Our household range has no floor robot, and our retail customers want one for next season.
We need a robot vacuum and mop for homes with hard floors, rugs and pets. It will use the charging dock that we already make.

1. Volume is 300,000 a year, with a factory cost of 110 euro or less without the dock.
2. It must pass under furniture with 110 mm of room, and turn round between chair legs 400 mm apart.
3. Dry mass is 5 kg at most.
4. It carries 290 ml of water and 150 g of dust, with at least 300 ml of room for the dust. The owner takes both out without turning the robot over.
5. Suction is at least 5,000 Pa.
6. It must scrub dried spills, pressing on the floor with 6 N in all. Wet cloth must clear rugs with a 7 mm pile.
7. It travels at 0.25 m/s and crosses 20 mm door sills, the limit in our building codes.
8. Power is 60 W, with 50 minutes of cleaning on a charge.
9. It finds its way in the dark in rooms 7 m long, and stops at stairs.
10. It cleans up to the skirting board on at least one side.
11. The owner clears hair from everything that turns on the floor, without tools.
12. People will pick it up anywhere by its rim, with 20 N on a fingertip.
13. It meets IEC 60335-2-2, and the battery's housing is flame class V-0.
14. The dock gives 20 V on two sprung contacts. They are 76 mm apart, stand 55 mm behind the robot's nose and work 8 to 12 mm above the floor. It also sends an infrared beacon.
15. Our repairers change the battery with one ordinary screwdriver.

We assemble appliances and have machining, sheet metal, moulding, painting and electronics lines. Outside suppliers cover castings, forgings, extrusions, wire goods, powder metal, rubber, textiles, glass and motors.

# The design

**A round body, low enough for a turret**

Turning between legs 400 mm apart settles the outline. A body with a square front, 350 wide and reaching 175 ahead of its axle, has corners 247 mm from the centre and sweeps 495 mm. A round one sweeps only its own 350, so I take that, with both drive wheels on the diameter.

A camera flush with the 80 mm lid would be lowest, but it fails in the dark. A lidar needs to see over the lid. Its guard tops out at 97 mm, which the 110 mm of room allows. I buy the lidar complete, rated for 8 m.

**Where the heavy things go**

The roller lies between the wheels with the dust bin above it. The battery is ahead of them, and the fan, tank and mops are behind. The bin lifts out upward under a hinged lid, and the tank draws out backward. The bin is L-shaped, stepping over the roller: 187 x 34 x 51 plus 187 x 42 x 18 mm, less the filter's box and the finger pockets, leaves about 360 ml.

A full tank tips the robot back: 0.30 kg x 9.81 x 0.14 m = 0.41 N m about the axle. A sintered steel counterweight of 65 cm³, or 0.44 kg, sits 120 mm ahead and returns 0.52 N m. It is on the left, opposite the side brush drive.

**Scrubbing, and lifting the wet cloth**

A flat cloth dragged behind rubs at travelling speed, 0.3 m/s. A 128 mm disc at 185 rpm rubs at 1.2 m/s at its edge, so I use two, turning opposite ways. They reach the rear rim and leave 2 mm between them.

Each pad is pressed by a 2.8 N spring and about 0.7 N of its own weight. At a wet friction of 0.8 and a mean radius of 44 mm it needs 3.5 x 0.8 x 0.044 = 0.12 N m. The 47:1 gearbox gives 0.155.

Near the end of the tank these springs lift the light body a little about the caster's foot, and relax. By my estimate the pads would then press with only 5.2 N. Two bars of sintered steel, 6 x 69 x 35 mm and 0.20 kg together, therefore stand over the axle between the bin and the hoods. They are 123 mm behind the caster's foot and the pads 215 mm: 0.20 x 9.81 x 123 / 215 = 1.1 N more, which makes 6.3 N. A softer arm spring would mend this too, but lose grip on sills.

A crank under a collar on each spindle raises the pad 8 mm. The spring then pushes back with 6 N, and the crank needs about 0.024 N m of its gearmotor's 0.07. At the bottom the crank drops 1.2 mm clear of the collar, so the floor carries the pad. A cross pin in long slots drives the spindle at any height.

**Getting over a 20 mm sill**

The bumper's lower edge arches to 22 mm over a 35 degree chin, so the sill meets a slope. Skids under the nose lift the caster, whose axle is only 12 mm up.

Once the nose is up, fixed wheels would hang. Each wheel therefore swings on its gear case, 56 mm from pivot to axle, and can drop 27 mm. The arm's spring is stretched 47 mm at 0.334 N/mm: 15.7 N, and 15.7 x 30.5 / 56.2 = 8.5 N at the tyre. More would grip better, but I estimate only 14 N on the lighter wheel, and a spring above that would jack the body off its stops.

The 62:1 gearbox gives 82 rpm on a 70 mm tyre, or 0.30 m/s, and 0.25 N m, which is 7.1 N of pull a wheel.

**One gear set for five drives**

The cost aim decides here. Brushless motors would be quieter and bought gearboxes would save tooling, but two wheels, two mops and the side brush can share the same first and second gears behind cheap brushed motors. The roller uses the first gear too. Acetal gears mesh with a PA6 second gear, so like plastics do not rub. Motor pinions are steel: the 16-tooth one is pressed and sintered, and the 12-tooth ones are metal injection moulded. Cases are PBT with 30% glass, for stiff shaft centres.

**Air, hair and the wall's edge**

The roller's cradle floats about 6 mm up and 1.4 mm down. A silicone bellows joins it to the bin's inlet, where a flap keeps dirt in. The bought fan is rated 6,000 Pa and draws through a pleated filter. Hair shields stand at the roller's ends, and its guard unclips by finger. The caster's wheel pulls out of its fork, and magnets hold the mop discs. A side brush with a reach of 85 mm sweeps 8 mm past the right side. Two nylon fingers snap it on to its drive, and I estimate that they let go at a pull of 12 N when damp and 27 N when dry.

The hoods stand 1.7 mm from the drive wheels and keep them on. Each wheel's web therefore has five openings, 14 mm high and 19 mm wide, through which a finger pulls out the hair behind it. A lifted wheel hangs 27 mm lower, which brings the opening under its axle 15 mm clear of the bottom cover. Between two spokes the rim sees 25 x 36 / 8 / 13.3 = 8 MPa under 25 N.

**Shells at 300,000 a year**

At this volume the shells are injection moulded, mostly with walls of 2 to 3 mm and 0.6 degrees of draft. Chassis and bottom cover enclose the battery, so they are PC-ABS V0. Deck, lid and tank are ABS, the bumper is PC-ABS, and the bin is clear PC.

Deck and chassis shrink differently. The six deck bosses therefore sit in slots 0.8 mm longer than wide, aimed at the centre, which let the parts shrink and stay concentric.

The exhaust slots leave bars where hands grip. A free bar with half of a 20 N fingertip on it, 18 mm below its root, sees 10 x 18 / 2.4 = 75 MPa, too much for ABS. A rib on the chassis therefore stands 0.6 mm behind each bar's foot.

**Battery, boards and leads**

One string of four 2.6 Ah cells holds 37 Wh, too little for 50 minutes at 60 W. Two strings give 14.4 V x 5.2 Ah = 75 Wh. The main board lies flat in the front half. Leads to the rear run on the ballast bars beside the bin, behind fences that keep them off the arm springs. Leads to the deck, bumper, bottom cover, battery and roller motor have 100 mm spare, so these come out still plugged in. The pump has the only plug of its type, so no switch lead can reach its 5 V.

**Building and repairing it**

Gearboxes, wheel arms, roller unit, bin and tank are built aside. The chassis takes sensors, counterweight, ballast bars, drives, fan, wheel arms and hoods, caster, roller unit, main board, tank and bin. The finished deck goes on with six screws from below, then the bumper, battery and bottom cover, and last the side brush and mop discs. To change the battery, a repairer pulls off the side brush and removes eight cover screws.

**Check against the brief**

1. Volume: the processes suit it. Cost: not costed, which has to be done against the 110 euro before the release; shared gears, brushed motors and one main screw size serve it.
2. Size: met, 97 mm high and 350 across. Only the side brush's bristles reach further, and they bend.
3. Mass: 4.4 kg by estimate, with the ballast; to be weighed.
4. Dust: met, about 360 ml. Water: met, 238 ml in the tub and 65 ml above it up to the filler's edge, less 3 ml for ribs and bosses, make 300 ml; to be measured. The filler's edge hangs 2 mm below the tank's ceiling, so a tub that ended level with the deck's lower edge would take only 277 ml. Its floor therefore lies 3 mm lower: 78 cm² x 3 mm adds 23 ml. Both come out with the robot upright.
5. Suction: the fan is rated 6,000 Pa; at the floor, to be tested.
6. Pressing force: not shown yet. I estimate about 7 N with water aboard and 6.3 N near the end of the tank, thanks to the ballast. That is only 5% over the 6 N; to be measured, and the bars must grow if it falls short. Lift: open. The pads rise 8 mm, 1 mm more than the pile, but on rugs the tyres sink, and the spindle's play and a nose riding high take from that; to be tested, with a longer crank throw if the cloth touches.
7. Speed: met, 0.30 m/s. Sill: to be tested. I estimate that lifting the nose needs a tyre friction near 0.5 and 7.0 N a wheel, which is 0.245 of the rated 0.25 N m. The wheels then climb a square edge only if their tread blocks hook on it. If they slip, the tread or the tyre's diameter must change.
8. Power: not met yet, since the controller's limit on the total isn't in the model. Every motor at its rating at once would take 71 W, with the brushed motors' losses on top; the average is to be tested. The controller has to hold the total at 60 W by slowing the fan, mops and roller together: the fan alone can give up only 10 W, since 5,000 Pa still takes 40 x (5/6)^1.5 = 30 W. Suction and scrubbing have to be tested at those speeds. Running time: to be tested; 75 Wh lasts 50 minutes at up to 90 W.
9. Dark rooms: met by the lidar's rating, 8 m for rooms of 7 m. Stairs: six cliff sensors, to be tested. The turret has no collision switch and relies on the front sensor to see overhangs. Edges 80 to 97 mm up have to be tried; if it misses them, the turret needs a switch.
10. Skirting: met for sweeping, on the right side only. The mops stop 46 mm short of the wall.
11. Hair: met for the roller, side brush, mops and caster, which come off by hand. The drive wheels stay on; whether a finger gets all the hair out through their webs is to be tested.
12. Rim: I estimate 32 MPa in the worst bar, where ABS yields at about 40; to be tested. The bumper and the tank are rim too: whether their holds carry the full robot is still to be worked out.
13. Safety: V-0 material is chosen; the standard is to be tested.
14. Dock: met. The contacts are 76 mm apart, 55 mm behind the nose and 9.6 mm up, and two receivers look for the beacon.
15. Battery: met, eight screws and one plug.

**Open points**

- The cost under 1 has to be worked out before the release.
- The tank's volume under 4, the pressing force and the lift under 6, the sill under 7 with the ballast aboard, the turret under 9, the drive wheels under 11 and the rim under 12 have to be tried before the release, since a failure would alter parts.
- The limit under 8 is software and can follow, but its tests of suction and scrubbing can't: if they fail, the fan or the gears change too.

design.py (build123d, millimetres) builds the pieces and their assembly, and ends with product, the parts list, where each made piece names the folder of its shop programs. Its other words: bodies: what moves as one, the first standing still; joins: how the copies of a body hold; joints: a tree, each at 0 in the pose drawn; stops: copies that meet at the end of a range; couples: gears, screws, belts and cables; followers: pushed along until they touch; rolls: how it runs on the floor; springs: their two ends; cables: drawn only; order: each copy with the way it comes from, and how far; show: about six seconds of the product at work; along: threaded on before the wire is fixed; bends: pressed aside as the other moves; limbs: a latch, tab or flap that bends as part of its piece; yearly: how many are made in a year; spec: the ratings, loads, sizes and flows of such a product; drives: what moves each axis; tools: tool points with their payload. Part 1 of 5:

FILE: design.py
"""Robot vacuum and mop, 350 across. +y is forward, +x the robot's right; the shells have the robot's origin."""

from collections import namedtuple
from math import acos, atan2, cos, degrees, hypot, pi, radians, sin, sqrt, tan

from build123d import *


HANDS, SIDES = ("right", "left"), (1, -1)

# Moulding and fits
WALL, BUMPER_WALL, DRAFT = 2, 2.5, 0.6
CRUSH, TIGHT, PLAY, BOND = 0.09, 0.99, 0.2, 0.06  # CRUSH: ribs against a bearing; TIGHT: a bore in plastic against its pin; BOND: room for glue
PILOT, CLEAR, BOSS, HEAD_ROOM = 2.4, 3.2, 6.2, 6.4  # for 2.9 thread-forming screws
SMALL_PILOT, SMALL_CLEAR, SMALL_BOSS = 1.8, 2.5, 5  # for 2.2 thread-forming screws
SWITCH_PILOT, SWITCH_BOSS = 1.5, 4.4  # for 1.9 thread-forming screws
POST, POST_CORE, POST_GRIP = 9, 5.4, 7
FOAM_T, FOAM_GAP = 2, 1.4  # foam gaskets, free and squeezed

# Body, seen from above
BODY_R, PANEL_R, RIM_ROUND = 175, 163, 4.5
SEAM_Y, SEAM = 60, 0.8
BUMPER_END, NOTCH_ROOT, NOTCH_MOUTH = -2.8, -4.5, -15
TURRET = (0, SEAM_Y)
TURRET_HOLE, RING_D, RING_BORE, CAP_D, DISC_D = 80.4, 78.6, 70, 69, 64
SCOOP_D, SCOOP_LENGTH, SCOOP_DEEP = 86, 28, 1.6
KEY_Y, KEY_W, KEY_L, KEY_PITCH = 125, 16, 35, 18
TANK_HALF, TAB_W, TAB_STEP_R = 131.5, 31, 171

# Heights
HEIGHT, CAP_UNDER, RING_TOP = 97, 91.5, 82.5
PANEL_TOP, PANEL_UNDER, PANEL_LIP = 80, 77, 76
RIM_TOP, DECK_UNDER, LEDGE_UNDER, INSIDE_TOP = 75.5, 73.5, 71.2, 73.3
WAIST, FLOOR, FLOOR_UNDER = 30.7, 20, 17
COVER_TOP, COVER_UNDER = 13, 10

# Chassis
SKIRT_END, RIB = 15, 1.8
BIN_HALF, BIN_REAR, BIN_STEP_Y, BIN_FRONT, BIN_ROUND = 96, -66, -27.3, 15, 2.5
WELL_HALF, WELL_NARROW, WELL_REAR, WELL_STEP, WELL_FRONT, WELL_ROOF = 96.5, 89.5, -25, 35, 65.5, 48.7
BATTERY_SIZE, BATTERY_AT = (134, 38, 38), (-18, 87.3)
BAY_ROOF, LEAD_POCKET = 52, (45, 72, 67.5, 92)
TOWERS, TOWER_D, TOWER_SEAT = [(27, 115.5), (163, -31), (147, -76)], 11, 62
TOWER_TOP, TOWER_SLOT, TOWER_LEAD = TOWER_SEAT + 3.5, 0.8, 0.3  # TOWER_SLOT: how much longer than wide the sockets and screw holes are
COVER_SCREWS, COVER_SEAT = [(102, -15), (154.5, -21), (57, 119), (93.5, 86)], 15
CLIFF_SIZE, CLIFFS = (18, 8, 4.4), [(36, 151, -13.5), (119, 81.3, 0), (155, -52, 90)]
CARPET_AT, CARPET_D = (-81, 119), 14
SPEAKER_AT, SPEAKER_D, SPEAKER_H = (-105, 101.5), 28, 7
PUMP_AT, PUMP_SIZE = (124.5, -54), (20, 15, 16)
NOZZLE, NOZZLE_Z = (20, -73), 23.5
WEIGHT_R, WEIGHT_STEPS, WEIGHT_Z, WEIGHT_H = 159, [(-38, 110.5), (-94, 88)], 30.5, 24
WEIGHT_SCREWS, WEIGHT_RESTS = [(-50, 135), (-94.5, 118)], [(-43, 115), (-124, 91.5)]
CONTACT_AT, CONTACT_SIZE, CONTACT_T, CONTACT_BEND, CONTACT_EYE, CONTACT_TOP = (38, 120), 16, 0.4, 0.8, 14.9, 16.7
CONTACT_WINDOW = (5, COVER_TOP - 1.5, COVER_TOP + 0.1)
EYE_Y, EYE_Z, EYE_POST = 155, 47, (30.5, 141)
BOARD_Z, BOARD_T, BOARD_SCREWS = 55.5, 1.6, [(80, 24.5), (14, 141)]
BOARD_HALF, BOARD_NOTCH, BOARD_LOBE, BOARD_YS = 90, 67.5, 35, (20, 52, 120, 146)
DOCK_EYE, BIN_SENSOR = (4.5, 142.5), (71, 23)  # the right one of two beacon receivers, and the switch that feels the bin's magnet
FLAG_SIZE, TANK_FLAG, LIFT_FLAG_U = (9, 6, 4), (-123, -108.5, 40), -17  # reflective sensors that see the tank and the raised mops

# The chin that lifts the robot on to a sill of 20: a cone under the bumper's arch, then skids
CHIN_HALF, CHIN_R, CHIN_Z, CHIN_ANGLE, ARCH_Z = 110, 170, 21, 35, 22
SKID_X, SKID_W, SKID_Z = 24.5, 2.4, 4

# Sockets on the main board: pairs by their right one, then single ones
PAIRED_SOCKETS = {"mop": (84.5, 35), "wheel": (84.5, 64.5), "drop switch": (84.5, 77), "side cliff": (84.5, 87), "bumper switch": (84.5, 108),
                  "lift": (73, 57), "rear cliff": (73, 67), "front cliff": (29, 128)}
SOCKETS = {f"{hand} {name}": (side * x, y) for hand, side in zip(HANDS, SIDES) for name, (x, y) in PAIRED_SOCKETS.items()}
SOCKETS |= {"fan": (84.5, 48.5), "lidar": (73, 33), "roller": (73, 45), "pump": (73, 78), "wall sensor": (84.5, 97.5), "side brush": (50, 114),
            "speaker": (-84.5, 97.5), "tank sensor": (-84.5, 48.5), "carpet sensor": (-73, 111), "front sensor": (26, 140), "keys": (-26, 140)}
BATTERY_SOCKET, CHARGE_SOCKET, KEY_SOCKET = (56, 84.5), (56, 73), (-8.5, 18)
WHEEL_LEAD, ROLLER_LEAD, ROLLER_LEAD_HOLE = (97.5, 64.5), (-32.7, 57.5), (56, 45)
TROUGH_X, TROUGH_Z, TROUGH_RIBS, TROUGH_FORK, SWITCH_LEAD_CLIP = (98.6, 104.8), 60.5, (-34,), -53, (103, 41.5)  # the leads' way beside the bin
BALLAST_SIZE, BALLAST_AT, BALLAST_RIBS = (6, 69, 35), (101.6, 2, 25.5), (30, 8)  # it also rests on a boss of the bottom cover's screws

# Deck, lid and key
FLANGE_R, DECK_STEP_R = 160, 155
LIDAR_CUP, LIDAR_FLOOR, LIDAR_EARS, LIDAR_SEAT = (-64, 43, 19.7, 100.3), 62.7, 69, 72.6
LIDAR_SCREWS = [(x, SEAM_Y + y) for x in (-54, 35) for y in (-31, 31)]
PANEL_SCREWS, PANEL_SEAT = [(122, 80), (76, 128)], 67.5
HINGE_X, HINGE_Y, HINGE_Z, HINGE_W, HINGE_PIN, LID_OPEN = 109, 67.4, 74, 16, 3, 103
HINGE_SCREWS, HINGE_FOOT, HINGE_SEAT = [(HINGE_X, HINGE_Y - 19), (HINGE_X, HINGE_Y - 29)], (70.3, 73.5), 71.5
LID_MAGNET, LID_MAGNET_AT, LID_GRIP_W, LID_GRIP_H = (5, 2), (90, -103), 60, 2.8
KEY_AXIS_Z, KEY_ROCK, KEY_RECESS, KEY_BOARD_Z, KEY_BOARD_T, KEY_SCREW_X = 76.5, 4.3, 0.3, 66.3, 1.2, 9
KEYS = [(0, KEY_Y + s * KEY_PITCH / 2) for s in SIDES]
VENTS, VENT_FROM, VENT_PITCH, VENT_W, VENT_TOP = 11, -14, 2, 3, 54
VENT_RIB_T, VENT_RIB_DEEP, VENT_RIB_GAP, VENT_RIB_LAP, VENT_RIB_LEAD = 1.4, 1.9, 0.6, 2, 0.6
BAFFLE, BAFFLE_UNDER = [(-38, -87), (-52, -82), (-60, -77.5), (-88.5, -77.5)], 43

# Bumper
BUMPER_UNDER, BUMPER_TRAVEL, STRIP_UNDER, STRIP_FROM = 16.7, 4, 13.3, CHIN_HALF + 8
BUMPER_SCREW_R, BUMPER_ANGLES, BUMPER_BOSS_TOP = 170.4, (15, 42), 27
PEG_R, PEG_ANGLE, PEG_D, BUMPER_FLOAT = 160.6, 37, 4.4, 2.5
WINDOW_W, WINDOW_H, WINDOW_Z, WINDOW_BACK = 84, 32, 50, 3.8
WALL_EYE_Y, WALL_EYE_Z = 26, 55
SWITCH_ANGLE, SWITCH_R, SWITCH_TOP = 52, 160.2, 67.7
PUSHER_R, PUSHER_LEAD = 165.6, 1.5  # the rib starts short of the lever's tip, since it slides along the lever as it presses
SWITCH_SIZE, SWITCH_HOLES, LEVER_TIP = (12.8, 6.5, 5.8), [(-3.25, -5), (3.25, -5)], (9, 5)
LEAF_T, LEAF_BEND, LEAF_Y, LEAF_Z, LEAF_W, LEAF_FLAT, LEAF_WING, LEAF_ANGLE = 0.3, 1.5, 157, 23, 10, 14, 35.4, 13
LEAF_SEAT, LEAF_SCREW, LEAF_TAB, LEAF_TAB_END = 37.5, (5.5, 149), 10, 146

# Gears as (module, teeth, profile shift); a gearbox lies along x with its output at the origin
BACKLASH, PINION_SHIFT = 0.07, 0.35
PINION_12, PINION_16, FIRST_WHEEL = (0.5, 12, PINION_SHIFT), (0.5, 16, PINION_SHIFT), (0.5, 48, -PINION_SHIFT)
FIRST_PINION, SECOND_WHEEL = (0.6, 12, PINION_SHIFT), (0.6, 52, -PINION_SHIFT)
SECOND_PINION, OUTPUT_WHEEL = (0.8, 12, PINION_SHIFT), (0.8, 43, -PINION_SHIFT)
IDLER, ROLLER_WHEEL = (0.6, 25, -PINION_SHIFT), (0.6, 30, PINION_SHIFT)
SECOND_AT = OUTPUT_WHEEL[0] * (OUTPUT_WHEEL[1] + SECOND_PINION[1]) / 2
FIRST_AT = SECOND_AT + SECOND_WHEEL[0] * (SECOND_WHEEL[1] + FIRST_PINION[1]) / 2
ARM = FIRST_AT + FIRST_WHEEL[0] * (FIRST_WHEEL[1] + PINION_12[1]) / 2
MOTOR_AT = FIRST_AT + FIRST_WHEEL[0] * (FIRST_WHEEL[1] + PINION_16[1]) / 2
IDLER_AT = IDLER[0] * (ROLLER_WHEEL[1] + IDLER[1]) / 2
ROLLER_FIRST_AT = IDLER_AT + IDLER[0] * (IDLER[1] + FIRST_PINION[1]) / 2
ROLLER_MOTOR_AT = ROLLER_FIRST_AT + ARM - FIRST_AT
GEAR_ROOM, CASE_JOINT, END_PLAY = 12, 8, 0.3
FIRST_PIN, SECOND_PIN, PIN_L = 2, 3, 14  # ISO 2338 dowel pins
PIN_FROM, GEAR_FROM, GEAR_TO = (GEAR_ROOM - PIN_L) / 2, 1.4, 10.9
FIRST_STEP, SECOND_STEP, OUTPUT_FACES, IDLER_PIN_FROM = 4.5, 6.8, (0.7, 6.3), 5
GEAR_PINS = [(FIRST_AT, FIRST_PIN), (SECOND_AT, SECOND_PIN)]
CASE_SMALL_R, ARM_BIG_R, CASE_BIG_R = 15, 22, 21.2
CASE_LUGS = [(-25.3, 0), (48, 19.4), (48, -19.4)]
Motor = namedtuple("Motor", "d length shaft boss screws thread pitch")
WHEEL_MOTOR, SPIN_MOTOR = Motor(24.4, 30.8, 2, 6.4, 17, 3, 0.5), Motor(24.4, 27, 2, 6.4, 17, 3, 0.5)  # face of the 370 motor
ROLLER_MOTOR, MOTOR_FLAT = Motor(27.7, 38, 2.3, 10, 16, 2.5, 0.45), 0.3  # face of the 385 motor
B685, B6700 = (5, 11, 5, 6.9), (10, 15, 4, 11.4)  # bearings: bore, outside, width, inner ring

# Drive wheels and caster
TRACK, WHEEL_D, WHEEL_W, RIM_D, TREADS = 238, 70, 20, 60, 20
ARM_X, AXLE_Z, ARM_DROP = 132.5, WHEEL_D / 2, 29
WHEEL_MID, AXLE_D, AXLE_HEX, AXLE_HEAD, AXLE_SEAT, AXLE_END = TRACK / 2 - ARM_X, 5, 8, 3, -18.5, 9
JOURNAL_D, KNURL_D, RIM_BEAD, TYRE_BORE = AXLE_D - 0.02, 4.5, (0.9, 3), 59
CUP_D, CUP_END, HORN_U, HORN_TOP = 29, -29.5, 65, 34
CUP_SEAT_D, ARM_PIN, ARM_PIN_L, ARM_PIN_FROM = CUP_D - 0.3, 4, 10, 7.8  # ISO 2338 dowel pin
HOOD_ROOM, HOOD_POD, HOOD_TOP = (107.3, 148.3, -39, 73), (94, 39.5), 60.5
OPENING_FRONT = 44  # the tyre swings forward as it drops
HOOD_SCREWS = [(153.6, -10), (140, -44.3), (103, 78.3)]
SPRING_X, SPRING_Z, SPRING_POST_Y = 137.2, 65.5, -25
DROP_SWITCH = (122.5, 47.3)
# The arm's spring keeps the tyre gripping when a sill lifts the body, and gives way under the robot's weight
ARM_SPRING = dict(wire=0.8, outer=7.7, active_coils=38, free_length=43, fitted_length=HORN_U - SPRING_POST_Y)
CASTER_Y, CASTER_TRAIL, CASTER_D, CASTER_W, CASTER_WELL, CASTER_ROOF, CASTER_SOCKET = 132, 7, 24, 16, 43, 31, 42
STEM_D, CASTER_PIN, CASTER_JOURNAL, CASTER_PIN_L, FORK_UNDER, FORK_D = 4, 3, 4, 22, 27, 39
STEM_HEAD, STEM_GROOVE, STEM_TOP = (7, 1.5), (3.2, CASTER_SOCKET + 0.2, CASTER_SOCKET + 0.85), CASTER_SOCKET + 2.7

# Mops and side brush
MOP, MOP_ANGLE, PAD_D, PAD_T, MOP_LIFT = (65, -90), 6, 128, 4, 8
BRUSH, BRUSH_ANGLE, BRUSH_REACH, BRUSH_POSE = (98, 104), 148, 85, 137
BRUSH_ARM, TUFT_D, TUFT_Z, TUFT_DEEP, TUFT_DROOP = 28, 2.5, 6, 6, 8
GEARBOX_Z = 40.5
SPINDLE_D, SOCKET_D, SOCKET_HEX, SOCKET_Z, SOCKET_FLOOR, SOCKET_TOP = 5.5, 10, 7, 8.8, 13.8, 18.4
BELL_D, BELL_WALL, BELL_UNDER, DRIVE_PIN, DRIVE_PIN_L, DRIVE_PIN_Z = 22, 1.6, 13.5, 2.5, 18, (SOCKET_FLOOR + SOCKET_TOP) / 2
DISC_MAGNET, SEAL_GRIP = (5, 3), 0.9
MOP_DIP = 1.2  # the crank goes so far below the collar, so that the floor takes the spring's force
CRANK_Z, CRANK_PIN, CRANK_ARM, CRANK_THROW, LIFT_MOTOR_U, CLAMP_U, CLAMP_V = 52.5, 3, 2.6, (MOP_LIFT + MOP_DIP) / 2, 17, 30, 8.6
CRANK_TOUCH = degrees(acos(1 - MOP_DIP / CRANK_THROW))
COLLAR_Z, COLLAR_D, COLLAR_T = CRANK_Z - CRANK_THROW + MOP_DIP + CRANK_PIN / 2, 22, 1.5
DRIP_R, DRIP_W, DRIP_SLOTS, DRIP_ARC = hypot(MOP[0] - NOZZLE[0], MOP[1] - NOZZLE[1]), 5, 8, 40
SPINDLE_TOP, LIFT_FLAG_Z = COLLAR_Z + 8, COLLAR_Z + MOP_LIFT + (COLLAR_T - FLAG_SIZE[2]) / 2
SPRING_SEAT, DISC_Z, DISC_RIM, DISC_BOSS, BRUSH_Z, BRUSH_HEX = 2, 5, 8.7, 30, 5, 7
MOP_SPRING = dict(wire=0.6, outer=7.4, active_coils=9, free_length=27, fitted_length=GEARBOX_Z - SPRING_SEAT - SOCKET_TOP)

# Main roller
ROLLER_Y, ROLLER_D, CORE_D, SLEEVE_D, BLADE_TWIST, ROLLER_HEX = 8, 36, 18, 22, 40, 8
ROLLER_Z, ROLLER_LEFT, ROLLER_RIGHT, SLEEVE_L = ROLLER_D / 2, -70, 85, 148
SLEEVE_MID = ROLLER_LEFT + 2.5 + SLEEVE_L / 2
CORE_ENDS, CORE_BORE, SHIELD_R = (ROLLER_LEFT + 1, SLEEVE_MID + SLEEVE_L / 2), 11, 13
ROW_TUFTS, ROW_PITCH, ROW_DEEP, ROW_ANGLES = 18, 7.5, 4.2, (60, 180, 300)
HOOD_R, CRADLE_UNDER, CRADLE_END, CRADLE_PIVOT, CRADLE_FLOAT, CRADLE_DROP = 19.5, 7, 95.4, 60.5, 6.5, 1.5
CRADLE_ARMS, CRADLE_SEATS, PIVOT_D, CRADLE_SCREWS = (-27, 20, 71), (-24.2, 68.2), 4.4, (-16.5, CRADLE_PIVOT)
CHIMNEY, CHIMNEY_TOP, ROLLER_GEAR_ANGLE = (-32, 32, -19, -3), 40, 19
BOOT_NECK, BOOT_FLANGE, BOOT_WALL, BOOT_CUFF = 5, 7.5, 0.9, CHIMNEY_TOP - 2.9
# The bellows' corners, each as its distance out from the chimney and its height
BOOT_FOLDS = [(-0.55, BOOT_CUFF + 1.6), (3.9, BOOT_CUFF + 4.7), (0.4, BOOT_CUFF + 7.7), (BOOT_NECK - BOOT_WALL, WELL_ROOF - 0.9)]
GUARD_CATCHES = [(-50, -1), (55, -1), (-48, 1), (45, 1)]
LIP = (-66, 82, -10.8, -9.3)

# Bin, fan and tank
DOOR_TOP, DOOR_Z, DOOR_AXIS_Y, DOOR_OPEN, BIN_LIFT = 76.7, 74.5, 19, 276.5, 190
BIN_TOP, BOOT_TOP = DOOR_Z - FOAM_GAP, WELL_ROOF + WALL + 0.8
DOOR_PIN, DOOR_PIN_L, DOOR_KNUCKLE, DOOR_LUG = 2, 12, (75, 83.6), (84, 90)
LATCH_X, LATCH_W, LATCH_T, LATCH_Z, LATCH_NOSE, LATCH_FLARE, LATCH_BEND = 66, 16, 1.3, 60, 1.1, 3.6, 7
GRIP_SIZE, GRIP_AT, GRIP_DEEP = (22, 20), (24, -34), 14
WEIR_TOP, FLAP_T, FLAP_OPEN, FLAP_PEG, FLAP_PEGS = BOOT_TOP + FOAM_GAP + 5, 0.6, 45, 3.2, [(x, CHIMNEY[3] + 6) for x in (-26, 0, 26)]
BIN_MAGNET_AT = (BIN_SENSOR[0], BIN_FRONT - 3.7, BOARD_Z + 2.2)
FILTER_HALF, FILTER_Y, FILTER_T, FILTER_Z = 47, -58, 9, FLOOR + WALL
FILTER_KEY, FILTER_TAB, FILTER_LAND = 2.4, (20, 10), 1.6
OUTLET_HALF, OUTLET_Z = 30, (59.5, 70.5)
DUCT_Z, DUCT_TOP, DUCT_MOUTH, DUCT_POST = 57.5, 71.3, -66.8, (42.5, -107.5)
FAN, FAN_Z, VOLUTE_Z, FAN_TOP, FAN_MOTOR_D, FAN_INLET = (0, -106), 22, 39, DUCT_Z - FOAM_GAP, 36, 24
TANK_FRONT, TANK_NOTCH, TANK_UNDER, TANK_JOINT, TANK_TOP, TANK_RAIL = -114, 84, WAIST - 3, 60, 73.2, 60
VALVE_X, VALVE_Z, VALVE_D, PROBE_Y, FILLER, FILLER_D = 119, 33.5, 7, -108.5, (-74, -131), 14
BREATHER, BREATHER_D = (-FILLER[0], FILLER[1]), 1.5
TAB_FLOOR, TAB_UNDER, TAB_BOSS_Y, TAB_SPRING_Y, TAB_CATCH_Y = 62, 64.5, -159.3, -168.5, -153.2
TAB_GUIDE_D, TAB_WELL, TAB_GUIDE_TOP, TAB_RAMP = 5, 50, 70.5, 4.8
TAB_SPRING = dict(wire=0.5, outer=5, active_coils=7, free_length=15, fitted_length=DECK_UNDER - TAB_FLOOR)


# ---------------------------------------------------------------- sketches

def outline(points, r=0):
    face = Face(Wire.make_polygon(points))
    face = face if face.normal_at().Z > 0 else Face(Wire.make_polygon(points[::-1]))
    return face.fillet_2d(r, face.vertices()) if r else face


def rect(x0, x1, y0, y1, r=0):
    return outline([(x0, y0), (x1, y0), (x1, y1), (x0, y1)], r)


def tile(w, h, at=(0, 0), r=0):
    return rect(at[0] - w / 2, at[0] + w / 2, at[1] - h / 2, at[1] + h / 2, r)


def disc(d, at=(0, 0)):
    return Face(Wire.make_circle(d / 2, Plane((*at, 0))))


def discs(d, places):
    return [disc(d, at) for at in places]


def ring(outer, inner, at=(0, 0)):
    return disc(outer, at) - disc(inner, at)


def hexagon(flats):
    return outline([polar(flats / sqrt(3), 60 * k) for k in range(6)])


def flatted(d, flat):
    return disc(d) & rect(-d, d / 2 - flat, -d, d)


def stadium(r0, r1, start, end):
    """Two circles and their outer tangents."""
    length, heading = hypot(end[0] - start[0], end[1] - start[1]), degrees(atan2(end[1] - start[1], end[0] - start[0]))
    a = degrees(acos((r0 - r1) / length))
    p, q = [polar(r0, heading + t, start) for t in (a, 180, -a)], [polar(r1, heading + t, end) for t in (-a, 0, a)]
    return Face(Wire([Edge.make_three_point_arc(*p), Edge.make_line(p[2], q[0]), Edge.make_three_point_arc(*q), Edge.make_line(q[2], p[0])]))


def grown(sketch, by):
    return Face(sketch.face().outer_wire().offset_2d(by, kind=Kind.INTERSECTION))


def polar(r, angle, about=(0, 0)):
    return about[0] + r * cos(radians(angle)), about[1] + r * sin(radians(angle))


def both(places):
    """The places on the right, then their mirror images."""
    return [(s * x, y) for s in SIDES for x, y in places]


def paired(sketch):
    return [sketch, sketch.mirror(Plane.YZ)]


def teeth_of(gear, gap_first=False):
    """An involute gear of 20 degrees, with a tooth or a gap on +x."""
    module, teeth, shift = gear
    pitch, pressure = module * teeth / 2, radians(20)
    base, tip, root = pitch * cos(pressure), pitch + module * (1 + shift), pitch - module * (1.25 - shift)
    half = (module * (pi / 2 + 2 * shift * tan(pressure)) - BACKLASH) / (2 * pitch) + tan(pressure) - pressure
    foot = base if base > root + 0.1 else root
    radii = (foot, foot + 0.45 * (tip - foot), tip)
    spread = [degrees(half - tan(acos(min(base / r, 1))) + acos(min(base / r, 1))) for r in radii]
    edges = []
    for k in range(teeth):
        at = 360 * (k + gap_first / 2) / teeth
        up, down = [polar(r, at - a) for r, a in zip(radii, spread)], [polar(r, at + a) for r, a in zip(radii, spread)][::-1]
        before, after, following = (polar(root, at + a) for a in (-spread[0], spread[0], 360 / teeth - spread[0]))
        edges += [Edge.make_three_point_arc(*up), Edge.make_line(up[2], down[0]), Edge.make_three_point_arc(*down), Edge.make_line(after, following)]
        edges += [Edge.make_line(before, up[0]), Edge.make_line(down[2], after)] if foot > root else []
    return Face(Wire(edges))


def body_plan():
    """Round behind the notches, set back behind the bumper in front."""
    root, mouth = sqrt(PANEL_R**2 - NOTCH_ROOT**2), sqrt(BODY_R**2 - NOTCH_MOUTH**2)
    front, rear = [(root, NOTCH_ROOT), (0, PANEL_R), (-root, NOTCH_ROOT)], [(-mouth, NOTCH_MOUTH), (0, -BODY_R), (mouth, NOTCH_MOUTH)]
    return Face(Wire([Edge.make_three_point_arc(*front), Edge.make_line(front[2], rear[0]), Edge.make_three_point_arc(*rear),
                      Edge.make_line(rear[2], front[0])]))


def deck_plan():
    """The same plan, left wide at the rear for the rim's section to trim."""
    slope = (NOTCH_MOUTH - NOTCH_ROOT) / (sqrt(BODY_R**2 - NOTCH_MOUTH**2) - PANEL_R)
    right = [(x, NOTCH_ROOT + slope * (x - PANEL_R)) for x in (PANEL_R - 9, BODY_R + 5)] + [(BODY_R + 5, -190)]
    return (disc(2 * PANEL_R) + outline(right + [(-x, y) for x, y in right[::-1]])).face()


def ahead(y):
    return rect(-200, 200, y, 200)


def behind(y):
    return rect(-200, 200, -200, y)


def hood_plan(wall=0):
    x0, x1, y0, y1 = HOOD_ROOM
    corners = [(x0 - wall, y0 - wall), (x1 + wall, y0 - wall), (x1 + wall, y1 + wall), (HOOD_POD[0] - wall, y1 + wall),
               (HOOD_POD[0] - wall, HOOD_POD[1] - wall), (x0 - wall, HOOD_POD[1] - wall)]
    return outline(corners, 2 + wall / 2)


def wheel_opening(rear):
    x0, x1 = HOOD_ROOM[0] + 0.3, HOOD_ROOM[1] - 0.3
    return outline([(x0, rear), (x1, rear), (x1, 64), (ARM_X - 3, 64), (ARM_X - 3, OPENING_FRONT), (x0, OPENING_FRONT)], 1.5)


def well_plan(wall=0):
    right = [(WELL_HALF + wall, WELL_REAR - wall), (WELL_HALF + wall, WELL_STEP + wall), (WELL_NARROW + wall, WELL_STEP + wall),
             (WELL_NARROW + wall, WELL_FRONT + wall)]
    return outline(right + [(-x, y) for x, y in right[::-1]], 1)


def bay_plan():
    return (tile(BATTERY_SIZE[0] + 2, BATTERY_SIZE[1] + 1.6, BATTERY_AT) + rect(*LEAD_POCKET)).face()


def tank_plan(r=BODY_R):
    return ((disc(2 * r) & rect(-TANK_HALF, TANK_HALF, -200, TANK_FRONT)) - disc(TANK_NOTCH, FAN)).face()


def duct_plan():
    return (outline([(OUTLET_HALF + 2, DUCT_MOUTH), (OUTLET_HALF + 2, -80), (20, FAN[1]), (-20, FAN[1]), (-OUTLET_HALF - 2, -80),
                     (-OUTLET_HALF - 2, DUCT_MOUTH)]) + disc(40, FAN)).face()


def case_plan(big, length, inset=0):
    return stadium(big - inset, CASE_SMALL_R - inset, (0, 0), (length, 0))


def roller_case_plan(inset=0):
    first = (ROLLER_FIRST_AT, 0)
    return (stadium(13 - inset, 15.2 - inset, (0, 0), first) + rect(first[0], ROLLER_MOTOR_AT, inset - 15.2, 15.2 - inset)
            + disc(30.4 - 2 * inset, (ROLLER_MOTOR_AT, 0))).face()


def lug_plan(at, d=BOSS, web=6):
    """A screw lug with its web toward the gearbox's centre line."""
    toward = degrees(atan2(-at[1], min(max(at[0], 0), ROLLER_MOTOR_AT) - at[0]))
    return stadium(d / 2, d / 2, at, polar(web, toward, at))


def band(points, width):
    """A strip along a row of points."""
    return (Sketch() + [stadium(width / 2, width / 2, a, b) for a, b in zip(points, points[1:])]).face()


def tower_slots(width):
    """A slot in each tower, aimed at the body's centre: deck and chassis may shrink unlike and still stay concentric"""
    return [stadium(width / 2, width / 2, *(polar(s * TOWER_SLOT / 2, degrees(atan2(y, x)), (x, y)) for s in SIDES)) for x, y in both(TOWERS)]


def cliff_places():
    return [Pos(s * x, y) * Rot(0, 0, s * turn) for s in SIDES for x, y, turn in CLIFFS]


def bumper_screws():
    return both([polar(BUMPER_SCREW_R, a) for a in BUMPER_ANGLES])


def chin_r(z):
    return CHIN_R - (CHIN_Z - z) / tan(radians(CHIN_ANGLE))


def chin_lane():
    return rect(-CHIN_HALF, CHIN_HALF, 0, 200)


def clipped_units():
    """Place, length, width and height of each bought unit that two hooks hold on the floor."""
    return [(place, *CLIFF_SIZE) for place in cliff_places()] + [(Pos(*PUMP_AT), *PUMP_SIZE)]


def hook_windows(place, length):
    return [place * window for window in paired(rect(length / 2 - 3.5, length / 2 + 0.1, -2.3, 2.3))]


def bin_notches():
    """Room beside the bin for its latches, then for its hinges."""
    latches = paired(rect(LATCH_X - LATCH_W / 2 - 1, LATCH_X + LATCH_W / 2 + 1, BIN_REAR - 4.5, BIN_REAR + 1))
    return latches, paired(rect(DOOR_KNUCKLE[0] - 1, DOOR_LUG[1] + 1, BIN_FRONT - 1, DOOR_AXIS_Y + 3))


def rim_profile(z0, inset=0, inner=0):
    """The section of the side wall with its rounded top edge, from radius inner outward."""
    top = RIM_TOP - min(inset, WALL)
    corner = (BODY_R - inset - (top - z0) * tan(radians(DRAFT)), top)
    face = outline([(inner, z0), (BODY_R - inset, z0), corner, (inner, top)])
    return face.fillet_2d(RIM_ROUND - inset, [face.vertices().sort_by_distance((*corner, 0))[0]])


def panel_profile():
    """The section of the top panels: a chamfered plate with a lip under its edge."""
    return outline([(0, PANEL_UNDER), (PANEL_R - 1.8, PANEL_UNDER), (PANEL_R - 1.8, PANEL_LIP), (PANEL_R, PANEL_LIP), (PANEL_R, PANEL_TOP - 1.2),
                    (PANEL_R - 2, PANEL_TOP), (0, PANEL_TOP)])


# ---------------------------------------------------------------- features

def prisms(sketch, z0, z1, draft=DRAFT, on=Plane.XY):
    """Each face of the sketch drawn from z0 to z1; it narrows on its way by the draft."""
    solids = []
    for face in [f for part in (sketch if isinstance(sketch, list) else [sketch]) for f in part.faces()]:
        solid = Solid.extrude(Pos(0, 0, z0) * face, (0, 0, z1 - z0))
        if draft:
            solid = solid.draft([f for f in solid.faces() if f.bounding_box().size.Z > 0.01], Plane((0, 0, z0), z_dir=(0, 0, z1 - z0)), draft)
        solids.append(on * solid)
    return solids


def prism(sketch, z0, z1, draft=DRAFT, on=Plane.XY):
    return prisms(sketch, z0, z1, draft, on)[0]


def pad(sketch, z0, z1, draft=DRAFT, on=Plane.XY):
    add(prisms(sketch, z0, z1, draft, on))


def pocket(sketch, z0, z1, draft=DRAFT, on=Plane.XY):
    add(prisms(sketch, z0, z1, draft, on), mode=Mode.SUBTRACT)


def plate(sketch, z0, z1, on=Plane.XY):
    """A straight extrusion."""
    extrude([on * Pos(0, 0, z0) * f for part in (sketch if isinstance(sketch, list) else [sketch]) for f in part.faces()], z1 - z0, dir=on.z_dir)


def opening(sketch, z0, z1, on=Plane.XY):
    """A straight cut."""
    extrude([on * Pos(0, 0, z0) * f for part in (sketch if isinstance(sketch, list) else [sketch]) for f in part.faces()], z1 - z0, dir=on.z_dir,
            mode=Mode.SUBTRACT)


def holes(d, places, mouth, end, draft=DRAFT, on=Plane.XY):
    """Round holes with a lead-in at the mouth; they narrow by the draft."""
    way, lead = (1 if end > mouth else -1), 0.3
    pin = spun(outline([(0, mouth), (d / 2 + lead, mouth), (d / 2, mouth + way * lead), (d / 2 - abs(end - mouth) * tan(radians(draft)), end), (0, end)]))
    add([on * Pos(*at) * pin for at in places], mode=Mode.SUBTRACT)


def bores(d, places, mouth, end, on=Plane.XY):
    """Straight holes for pins, shafts and bearings."""
    holes(d, places, mouth, end, 0, on)


def posts(places, under, foot, top):
    """Tall screw posts, cored from below."""
    pad(discs(POST, places), foot, top)
    pocket(discs(POST_CORE, places), under, top - POST_GRIP)
    holes(PILOT, places, top, top - POST_GRIP)


def spun(profile):
    """The solid that an (r, z) section sweeps about z."""
    return Solid.revolve(Plane.XZ * profile, 360, Axis.Z)


def turned(points):
    """Adds the (r, z) outline, revolved about z."""
    revolve(Plane.XZ * outline(points), Axis.Z)


ALONG_X = Plane.YZ  # sketches in (y, z), drawn along x
ALONG_Y = Plane((0, 0, 0), x_dir=(1, 0, 0), z_dir=(0, -1, 0))  # sketches in (x, z), drawn along -y


# ---------------------------------------------------------------- where the units sit

def arm_plane(side):
    return Plane((side * ARM_X, 0, AXLE_Z), x_dir=(0, 1, 0), z_dir=(side, 0, 0))


def upright_plane(at, angle):
    return Plane((*at, GEARBOX_Z), x_dir=(*polar(1, angle), 0), z_dir=(0, 0, -1))


def mop_plane(side):
    return upright_plane((side * MOP[0], MOP[1]), 90 - side * (90 - MOP_ANGLE))


BRUSH_PLANE = upright_plane(BRUSH, BRUSH_ANGLE)
UPRIGHT_PLANES = [mop_plane(1), mop_plane(-1), BRUSH_PLANE]
ROLLER_PLANE = Plane((ROLLER_LEFT - 2 * WALL, ROLLER_Y, ROLLER_Z), x_dir=(0, *polar(1, ROLLER_GEAR_ANGLE)), z_dir=(-1, 0, 0))
ROLLER_LUGS = [polar(y - ROLLER_Y, ROLLER_GEAR_ANGLE) for y in CRADLE_SCREWS]
ROLLER_TOP_LUG = (0, -16.4)


def along_x(x, y, z):
    return Pos(x, y, z) * ALONG_X.location


def spot(plane, u, v=0, w=0):
    return tuple(plane.from_local_coords((u, v, w)))


def switch_place(side, x, y, z, turn=0):
    """A lever switch with its lever toward +y; the left one is turned over."""
    return Rot(0, 0, side * turn) * Pos(side * x, y, z + SWITCH_SIZE[2] / 2) * Rot(0, 90 - 90 * side, 0)


def bumper_switch_place(side):
    return switch_place(side, -LEVER_TIP[0], SWITCH_R, SWITCH_TOP - SWITCH_SIZE[2], SWITCH_ANGLE - 90)


def switch_holes(place):
    """The place of a switch's peg, then of its screw."""
    return [tuple((place * Pos(*at)).position)[:2] for at in SWITCH_HOLES]


# ---------------------------------------------------------------- chassis and covers

def vent_ribs():
    """One rib on the rim behind each bar of the exhaust grille; it takes the bar's foot when a hand presses on it"""
    face, top = BODY_R - WALL - VENT_RIB_GAP, WAIST + VENT_RIB_LAP
    back, root, shoulder = face - VENT_RIB_DEEP, BODY_R - WALL / 2, WAIST - PLAY
    section = [(back, FLOOR), (root, FLOOR), (root, shoulder), (face + 0.05, shoulder), (face, top - VENT_RIB_LEAD), (face - VENT_RIB_LEAD, top), (back, top)]
    rib = prism(rect(back, root, -VENT_RIB_T / 2, VENT_RIB_T / 2), FLOOR, top) & prism(outline(section), -WALL, WALL, 0, ALONG_Y)
    return [Rot(0, 0, 90 - s * (90 - VENT_FROM + (k + 0.5) * VENT_PITCH)) * rib for s in SIDES for k in range(VENTS - 1)]

def make_chassis():
    """The floor with its wells, walls and posts"""
    gearbox_screws = [spot(plane, *at)[:2] for plane in UPRIGHT_PLANES for at in CASE_LUGS]
    caster, roof = (0, CASTER_Y), WELL_ROOF + WALL
    with BuildPart() as part:
        plate(body_plan() + paired(hood_plan(WALL)), FLOOR_UNDER, FLOOR)
        rim = body_plan() - grown(body_plan(), -WALL)
        pad(rim & behind(SKIRT_END), FLOOR, WAIST)
        opening(behind(TANK_FRONT), TANK_UNDER - 0.4, WAIST)
        add(vent_ribs())
        # the inner wall behind the bumper: low at the side brush and under the leaf spring
        pad(rim & ahead(HOOD_ROOM[3] + 6), FLOOR, LEAF_Z - 0.5)
        pad(rim & rect(-200, -54, HOOD_ROOM[3] + 6, 200), FLOOR, TOWER_SEAT)
        pad(rim & rect(-200, 200, SKIRT_END + 1.5, 56), FLOOR, WELL_ROOF)
        nose = [(PANEL_R - 1, FLOOR_UNDER), (chin_r(FLOOR_UNDER), FLOOR_UNDER), (CHIN_R, CHIN_Z), (CHIN_R, ARCH_Z - 0.5), (PANEL_R - 1, ARCH_Z - 0.5)]
        add(spun(outline(nose)) & prism(chin_lane(), FLOOR_UNDER, ARCH_Z, 0))
        # bin well, roller well, battery bay and caster well
        pad(rect(-WELL_HALF - WALL, WELL_HALF + WALL, BIN_REAR - 2.4, BIN_FRONT + 2.6, BIN_ROUND + WALL), FLOOR, INSIDE_TOP)
        pad(well_plan(WALL), FLOOR, roof)
        pad(grown(bay_plan(), WALL), FLOOR, BAY_ROOF + WALL)
        pad(disc(CASTER_WELL + 2 * WALL, caster), FLOOR, CASTER_ROOF + WALL)
        pocket(rect(-BIN_HALF, BIN_HALF, BIN_REAR, BIN_FRONT, BIN_ROUND), INSIDE_TOP, roof)
        pocket(rect(-BIN_HALF, BIN_HALF, BIN_REAR, BIN_STEP_Y, BIN_ROUND), INSIDE_TOP, FLOOR)
        pocket(well_plan(), FLOOR_UNDER, WELL_ROOF)
        pocket(bay_plan(), FLOOR_UNDER, BAY_ROOF)
        pocket(disc(CASTER_WELL, caster), FLOOR_UNDER, CASTER_ROOF)
        opening([grown(rect(*CHIMNEY, 2), BOOT_NECK), tile(10, 7, ROLLER_LEAD_HOLE, 2)], WELL_ROOF, roof)
        opening(rect(49.5, 61.5, 68.5, 91.3, 1), BAY_ROOF, BAY_ROOF + WALL)
        pocket(tile(2 * OUTLET_HALF + 10, 5, (0, BIN_REAR - 1)), INSIDE_TOP, OUTLET_Z[0] - 4.2)
        for notches, floor in zip(bin_notches(), (LATCH_Z - 6, DOOR_Z - 9)):
            pocket(notches, INSIDE_TOP, floor)
        pad(paired(tile(2, 1, (50, BIN_FRONT - 0.1))), roof, INSIDE_TOP - 3)  # hold the bin back against its seal
        # the leads lie on the ballast and a rib between the bin's wall and the hoods' fences, and are pressed into a fork behind them
        for ribs, top in ((BALLAST_RIBS, BALLAST_AT[2]), (TROUGH_RIBS, TROUGH_Z)):
            pad([rib for y in ribs for rib in paired(rect(WELL_HALF + 1, TROUGH_X[1], y - 1, y + 1))], FLOOR, top)
        pad(paired(rect(WELL_HALF + 1, TROUGH_X[1] + 2.6, TROUGH_FORK - 1.1, TROUGH_FORK + 1.1)), FLOOR, INSIDE_TOP - 1)
        pocket(paired(rect(*TROUGH_X, TROUGH_FORK - 2, TROUGH_FORK + 2)), INSIDE_TOP, TROUGH_Z)
        # seats and stop of the roller cradle, ribs under the main board
        pad([tile(3, 11, (x, CRADLE_PIVOT + 0.5)) for x in CRADLE_SEATS], WELL_ROOF, ROLLER_Z)
        for x in CRADLE_SEATS:
            opening(disc(PIVOT_D + PLAY, (CRADLE_PIVOT, ROLLER_Z)), x - 2, x + 2, ALONG_X)
        pad([tile(2, 8, (x, ROLLER_Y + 2)) for x in (-55, 60)], WELL_ROOF, ROLLER_Z + HOOD_R + WALL + (CRADLE_PIVOT - ROLLER_Y) * sin(radians(CRADLE_FLOAT)))
        plate([tile(1.5, 30, (x, BATTERY_AT[1])) for x in (-86.5, -10, 42)], BAY_ROOF + WALL, BOARD_Z)
        # tank bay
        bay = (rect(1 - TANK_HALF, TANK_HALF - 1, TANK_FRONT + 0.3, TANK_FRONT + 2.7)
               + (disc(TANK_NOTCH - 0.6, FAN) & behind(TANK_FRONT + 2.7))) - disc(TANK_NOTCH - 5.4, FAN)
        pad(bay, FLOOR, TANK_TOP - 0.3)
        pocket(tile(11.6, 5, (VALVE_X, TANK_FRONT + 1.5)), INSIDE_TOP, VALVE_Z - 5.5)
        pad(paired(rect(TANK_RAIL - 1.2, TANK_RAIL + 1.2, -148, TANK_FRONT + 1)), FLOOR, TANK_UNDER + 2.7)
        grid = [tile(RIB, 70, (x, -147)) for x in (-100, -80, -30, 0, 30, 80, 100)] + [tile(260, RIB, (0, -131))]
        pad((Sketch() + grid) & disc(2 * BODY_R - WALL) - disc(TANK_NOTCH - 3, FAN), FLOOR, TANK_UNDER)
        pocket(rect(-22, 22, -180, -PANEL_R, 3), WAIST, FLOOR_UNDER)  # the fingers reach under the tank
        # the water probe lies in a fork and against a rib, and is screwed down; the tank's sensor looks through the wall
        pad([tile(13, 1.5, (VALVE_X, PROBE_Y - 3.3)), tile(2.4, 2.4, (VALVE_X + 0.6, PROBE_Y + 3.6))], FLOOR, VALVE_Z + 2.5)
        fork = [(1.53, VALVE_Z - 1.53), (1.53, VALVE_Z + 1.5), (2.3, VALVE_Z + 2.5)]
        opening(Pos(VALVE_X, 0) * outline(fork + [(-x, z) for x, z in fork[::-1]]), -PROBE_Y, -TANK_FRONT, ALONG_Y)
        pocket(tile(FLAG_SIZE[1] + 0.9, 5, (TANK_FLAG[0], TANK_FRONT + 1.5)), INSIDE_TOP, TANK_FLAG[2])
        pad(tile(2.4, FLAG_SIZE[0], TANK_FLAG[:2]), FLOOR, TANK_FLAG[2])
        pad(tile(3, 2.4, (FAN[0] - 33.5, FAN[1] + 17.8)), FLOOR, VOLUTE_Z + 5)  # keeps the fan's outlet toward the baffle
        pad(disc(SMALL_BOSS + 0.6, (VALVE_X + 7, PROBE_Y - 0.5)) + tile(4, 3, (VALVE_X + 7, TANK_FRONT + 3)), FLOOR, VALVE_Z - 2.5)
        holes(SMALL_PILOT, [(VALVE_X + 7, PROBE_Y - 0.5)], VALVE_Z - 2.5, FLOOR + 3)
        # wheel openings; each arm has a cradle under its motor cup and a tongue under its pin
        opening(paired(wheel_opening(HOOD_ROOM[2] + 1)), FLOOR_UNDER, FLOOR)
        for x, size, d, top in ((ARM_X + CUP_END + 1.3, (3, 29.6), CUP_SEAT_D, AXLE_Z - 7),
                                (HOOD_ROOM[1] + 0.9, (2.2, ARM_PIN + 0.3), ARM_PIN + 0.1, AXLE_Z - 1.2)):
            pad(paired(tile(*size, (x, ARM))), FLOOR, top)
            for side in SIDES:
                opening(disc(d, (ARM, AXLE_Z)), side * x - 1.6, side * x + 1.6, ALONG_X)
        holes(CLEAR, both(HOOD_SCREWS), FLOOR_UNDER, FLOOR)
        # towers for the deck's screws
        pad(paired(tile(7, 4, (TOWERS[0][0], TOWERS[0][1] - 5.6))), FLOOR, BAY_ROOF + 1)
        pad(discs(TOWER_D, both(TOWERS)), FLOOR, TOWER_TOP)
        pocket(discs(TOWER_D - 3.4, both(TOWERS)), FLOOR_UNDER, TOWER_SEAT)
        opening(tower_slots(BOSS + PLAY), TOWER_SEAT + WALL, TOWER_TOP)
        pocket(tower_slots(BOSS + PLAY + 2 * TOWER_LEAD), TOWER_TOP, TOWER_TOP - TOWER_LEAD, 45)
        opening(tower_slots(CLEAR), TOWER_SEAT, TOWER_SEAT + WALL)
        # posts and bosses
        pad(paired(tile(6.4, 3.4, (DUCT_POST[0] + 0.4, TANK_FRONT + 3.4))), FLOOR, DUCT_Z - 0.5)
        posts(both([DUCT_POST]), FLOOR_UNDER, FLOOR, DUCT_Z)
        posts(both([EYE_POST]), FLOOR_UNDER, FLOOR, EYE_Z - 1)
        posts(both(BOARD_SCREWS[1:]), CASTER_ROOF, CASTER_ROOF + WALL, BOARD_Z)
        pad(discs(BOSS, both(BOARD_SCREWS[:1])), WELL_ROOF, WELL_ROOF - 3)
        for places, foot, top, deep in ((gearbox_screws, FLOOR, GEARBOX_Z - CASE_JOINT - WALL, 11), (WEIGHT_SCREWS, FLOOR, WEIGHT_Z, 8.5),
                                        (both(BOARD_SCREWS[:1]), roof, BOARD_Z, 8.6)):
            pad(discs(BOSS, places), foot, top)
            holes(PILOT, places, top, top - deep)
        pad(discs(3, WEIGHT_RESTS), FLOOR, WEIGHT_Z)
        pad(discs(BOSS, both(COVER_SCREWS)), FLOOR, 25.5)
        holes(PILOT, both(COVER_SCREWS), FLOOR_UNDER, 25.5)
        plate(discs(SMALL_BOSS, both([LEAF_SCREW])), CASTER_ROOF + WALL, LEAF_SEAT)
        holes(SMALL_PILOT, both([LEAF_SCREW]), LEAF_SEAT, CASTER_ROOF)
        pad(disc(8, caster), CASTER_ROOF + WALL, CASTER_SOCKET)
        bores(STEM_D + PLAY, [caster], CASTER_ROOF, CASTER_SOCKET)
        # seats of the sensors, speaker, pump and fan
        seats = [disc(CARPET_D + PLAY, CARPET_AT), disc(SPEAKER_D + PLAY, SPEAKER_AT), disc(FAN_MOTOR_D + 6, FAN)]
        plate([grown(seat, 1.3) - seat for seat in seats], FLOOR, FLOOR + 2.5)
        for place, length, width, high in clipped_units():
            seat, x, top = tile(length + PLAY, width + PLAY), (length + PLAY) / 2, FLOOR + high + 0.1
            plate(place * (grown(seat, 1.3) - seat - tile(40, 6.4)), FLOOR, FLOOR + 2.5)
            hook = [(x, FLOOR), (x + 0.9 + high / 30, FLOOR), (x + 0.9, top + 1.8), (x + 0.1, top + 1.8), (x - 0.5, top + 0.5), (x - 0.5, top), (x, top)]
            add([place * (prism(side, -3, 3, 0, ALONG_Y) & prism(tile(40, 4), FLOOR, top + 2)) for side in paired(outline(hook))])
            opening(hook_windows(place, length), FLOOR_UNDER, FLOOR)
        webs = [place * tile(CLIFF_SIZE[0] + PLAY + 2.6, 1.6, (0, CLIFF_SIZE[1] / 2 + 1.7)) for place in cliff_places()[::len(CLIFFS)]]
        plate(webs, FLOOR, LEAF_Z - 0.5)  # join the front seats to the wall
        windows = [place * tile(12, 4.6) for place in cliff_places()] + [disc(CARPET_D - 3, CARPET_AT), disc(SPEAKER_D - 5, SPEAKER_AT)]
        opening(windows + discs(4 + BOND, both([NOZZLE])), FLOOR_UNDER, FLOOR)
        bores(SOCKET_D + 0.6, [BRUSH], FLOOR_UNDER, FLOOR)
        bores(BELL_D + 0.8, both([MOP]), FLOOR_UNDER, FLOOR)
    return part.part


def make_deck():
    """The inner top cover; its skirt is the rim between the notches and the tank."""
    cup_floor, plan = LIDAR_FLOOR - WALL, deck_plan()
    with BuildPart() as part:
        add(spun(rim_profile(WAIST)) & prism(plan, WAIST, RIM_TOP))
        room = spun(rim_profile(WAIST, WALL)) & prism(grown(plan, -WALL), WAIST, RIM_TOP)
        add(room - prism((disc(400) - disc(2 * DECK_STEP_R - 2 * WALL)) & ahead(-2), LEDGE_UNDER, RIM_TOP, 0), mode=Mode.SUBTRACT)
        # open in front behind the bumper, with a ledge under its flange; open at the rear for the tank
        pocket(ahead(SKIRT_END), WAIST, LEDGE_UNDER)
        opening((disc(400) - disc(2 * DECK_STEP_R)) & ahead(0), DECK_UNDER - 0.3, RIM_TOP)
        tank_side = rect(-TANK_HALF - 0.9, TANK_HALF + 0.9, -200, -90)
        pocket(tank_side, WAIST, DECK_UNDER)
        opening(rect(-TANK_HALF - 0.45, TANK_HALF + 0.45, -200, -90) - disc(2 * PANEL_R), DECK_UNDER, RIM_TOP)
        # exhaust slots
        pocket([Rot(0, 0, 90 - s * (90 - VENT_FROM + k * VENT_PITCH)) * rect(BODY_R - 4, BODY_R + 2, -VENT_W / 2, VENT_W / 2) for s in SIDES
                for k in range(VENTS)], WAIST, VENT_TOP)
        # the baffle that leads the fan's air past the left mop lift to the slots, and the vane between the beacon receivers
        pad(band(BAFFLE, 1.9), DECK_UNDER, BAFFLE_UNDER)
        pad(tile(1.6, 12, (0, PANEL_R - 7)), DECK_UNDER - 0.3, BOARD_Z + 1)
        plate(tile(1.6, 3, (0, PANEL_R - 11.5)), DECK_UNDER - 0.3, DECK_UNDER)
        # bin opening and lidar cup
        opening(sum(bin_notches(), [rect(-BIN_HALF, BIN_HALF, BIN_REAR, BIN_FRONT, BIN_ROUND)]), DECK_UNDER, RIM_TOP)
        pad(grown(rect(*LIDAR_CUP, 6), WALL), DECK_UNDER, cup_floor)
        pocket(rect(*LIDAR_CUP, 6), RIM_TOP, LIDAR_FLOOR)
        opening(stadium(13.5, 13.5, (-48, SEAM_Y), (-48, SEAM_Y - 12)), cup_floor, LIDAR_FLOOR)
        pad(discs(BOSS, LIDAR_SCREWS), LIDAR_FLOOR, LIDAR_EARS)
        holes(PILOT, LIDAR_SCREWS, LIDAR_EARS, cup_floor)
        # hinge slots and seats, and the pockets of the lid's magnets
        plate(paired(tile(HINGE_W + 11, 7.4, (HINGE_X, HINGE_Y))), HINGE_Z - 3.2, DECK_UNDER)
        slot = HINGE_W / 2 + 0.4
        pocket(paired(rect(HINGE_X - slot, HINGE_X + slot, HINGE_Y - 34, HINGE_Y + 4.5)), RIM_TOP, HINGE_Z - 4)
        for x in (HINGE_X, -HINGE_X):
            opening(disc(HINGE_PIN + PLAY, (HINGE_Y, HINGE_Z)) + tile(HINGE_PIN + PLAY, 2, (HINGE_Y, HINGE_Z + 1)), x - slot - 4, x + slot + 4, ALONG_X)
        plate(discs(LID_MAGNET[0] + 3.4, both([LID_MAGNET_AT])), DECK_UNDER - 1.4, DECK_UNDER)
        bores(LID_MAGNET[0] + BOND, both([LID_MAGNET_AT]), RIM_TOP, RIM_TOP - LID_MAGNET[1])
        # screw bosses, wells for the front panel, key holes, switch seats and the tank's catch
        pad(discs(BOSS, both(TOWERS)), DECK_UNDER, TOWER_SEAT + WALL)
        holes(PILOT, both(TOWERS), TOWER_SEAT + WALL, DECK_UNDER + 0.4)
        pad(discs(BOSS + 4, both(PANEL_SCREWS)), DECK_UNDER, PANEL_SEAT)
        pocket(discs(BOSS + 0.4, both(PANEL_SCREWS)), RIM_TOP, PANEL_SEAT + WALL)
        opening(discs(CLEAR, both(PANEL_SCREWS)), PANEL_SEAT, PANEL_SEAT + WALL)
        pad(discs(SMALL_BOSS, both([(KEY_SCREW_X, KEY_Y)])), DECK_UNDER, KEY_BOARD_Z + KEY_BOARD_T)
        holes(SMALL_PILOT, both([(KEY_SCREW_X, KEY_Y)]), KEY_BOARD_Z + KEY_BOARD_T, DECK_UNDER + 0.4)
        opening(discs(5, KEYS), DECK_UNDER, RIM_TOP)
        opening(tile(KEY_W + 0.6, KEY_L + 1, (0, KEY_Y), 6), RIM_TOP - KEY_RECESS, RIM_TOP)
        peg, screw = switch_holes(bumper_switch_place(1))
        pad(discs(3.2, both([peg])) + discs(SWITCH_BOSS, both([screw])), LEDGE_UNDER, SWITCH_TOP)
        plate(discs(1.85, both([peg])), SWITCH_TOP - 3, SWITCH_TOP)
        holes(SWITCH_PILOT, both([screw]), SWITCH_TOP, SWITCH_TOP + 4.3)
        plate(rect(-12, 12, TAB_CATCH_Y - 2.1, TAB_CATCH_Y - 0.1), LEDGE_UNDER, DECK_UNDER)
    return part.part


def make_front_panel():
    with BuildPart() as part:
        revolve(Plane.XZ * panel_profile(), Axis.Z)
        pocket(behind(SEAM_Y + SEAM / 2 + 0.05), PANEL_TOP, PANEL_LIP)
        opening([disc(TURRET_HOLE, TURRET), stadium(KEY_W / 2 + 0.3, KEY_W / 2 + 0.3, (0, KEY_Y - (KEY_L - KEY_W) / 2), (0, KEY_Y + (KEY_L - KEY_W) / 2))],
                PANEL_UNDER, PANEL_TOP)
        add(Pos(*TURRET) * spun(outline([(0, PANEL_TOP - SCOOP_DEEP), (TURRET_HOLE / 2 - 0.2, PANEL_TOP - SCOOP_DEEP), (SCOOP_D / 2, PANEL_TOP),
                                         (0, PANEL_TOP)])), mode=Mode.SUBTRACT)
        # screw bosses, ribs, and the keepers of the hinge and key pins
        pad(discs(BOSS, both(PANEL_SCREWS)), PANEL_UNDER, PANEL_SEAT + WALL)
        holes(PILOT, both(PANEL_SCREWS), PANEL_SEAT + WALL, PANEL_UNDER + 0.6)
        plate([tile(1.2, length, (s * x, y)) for s in SIDES for x, y, length in ((24, 125, 40), (54, 122, 34), (88, 92, 52))], RIM_TOP, PANEL_UNDER)
        plate([tile(2.4, 6, (s * HINGE_X + t * (HINGE_W / 2 + 2.4), HINGE_Y)) for s in SIDES for t in SIDES], RIM_TOP + 0.1, PANEL_UNDER)
        plate([tile(2.6, 1.2, (s * (KEY_W / 2 + 2), KEY_Y + t * 1.6)) for s in SIDES for t in SIDES], RIM_TOP + 0.1, PANEL_UNDER)
        opening(tile(KEY_W + 6.6, 2, (0, KEY_Y)), PANEL_UNDER, KEY_AXIS_Z + 1)
    return part.part


def lid_bevel():
    edge = SEAM_Y - SEAM / 2
    return outline([(edge, PANEL_TOP - 0.8), (edge - 3.4, PANEL_LIP), (edge, PANEL_LIP)])


def lid_grip():
    """The room for a fingertip under the lid's rear edge"""
    top = RIM_TOP + LID_GRIP_H
    section = outline([(PANEL_R - 7, RIM_TOP), (PANEL_R + 1, RIM_TOP), (PANEL_R + 1, top), (PANEL_R - 3, top - 0.2), (PANEL_R - 7, PANEL_UNDER - 0.2)])
    return spun(section) & prism(rect(-LID_GRIP_W / 2, LID_GRIP_W / 2, -200, 0), RIM_TOP, PANEL_TOP, 0)


def make_lid():
    edge, low = SEAM_Y - SEAM / 2, PANEL_TOP - SCOOP_DEEP
    with BuildPart() as part:
        revolve(Plane.XZ * panel_profile(), Axis.Z)
        # the front edge is undercut so that it swings up over the front panel
        opening([rect(edge, 200, PANEL_LIP, PANEL_TOP), lid_bevel()], -200, 200, ALONG_X)
        add(lid_grip(), mode=Mode.SUBTRACT)
        scoop = [(SCOOP_D / 2, SCOOP_LENGTH, PANEL_TOP), (SCOOP_D / 2 - 0.7, SCOOP_LENGTH, PANEL_TOP - 0.7), (TURRET_HOLE / 2 - 1, 1, low)]
        loft([Pos(0, 0, z) * stadium(r, r, (0, SEAM_Y + 5), (0, SEAM_Y - length)) for r, length, z in scoop], ruled=True, mode=Mode.SUBTRACT)
        opening(disc(TURRET_HOLE, TURRET), PANEL_UNDER, PANEL_TOP)
        # ribs that rest on the deck, the bosses of the hinges and the pockets of the magnets
        plate([tile(1.2, length, (s * x, y)) for s in SIDES for x, y, length in ((25, -112, 80), (75, -104, 64), (122, -30, 130))], RIM_TOP, PANEL_UNDER)
        ribs = [tile(1.6, 17, (HINGE_X + t * 6, HINGE_Y - 23.5)) for t in SIDES] + [tile(12, 1.6, at) for at in HINGE_SCREWS]
        pad(paired((Sketch() + ribs + discs(SMALL_BOSS, HINGE_SCREWS)).face()), PANEL_UNDER, HINGE_FOOT[1])
        holes(SMALL_PILOT, both(HINGE_SCREWS), HINGE_FOOT[1], PANEL_UNDER + 1.5)
        plate(discs(LID_MAGNET[0] + 3, both([LID_MAGNET_AT])), RIM_TOP + PLAY, PANEL_UNDER)
        bores(LID_MAGNET[0] + BOND, both([LID_MAGNET_AT]), RIM_TOP + PLAY, RIM_TOP + PLAY + LID_MAGNET[1])
    return part.part


def hinge_screw_holes():
    """The counterbored holes in the hinge's foot, drawn out past its lower face."""
    low, seat, high = (z - HINGE_Z for z in (HINGE_FOOT[0], HINGE_SEAT, HINGE_FOOT[1]))
    pin = spun(outline([(0, high), (SMALL_CLEAR / 2, high), (SMALL_CLEAR / 2 + 0.07, seat), (2.3, seat), (2.35, low), (2.35, low - 30), (0, low - 30)]))
    return [Pos(y - HINGE_Y) * Rot(-90, 0, 0) * pin for _, y in HINGE_SCREWS]
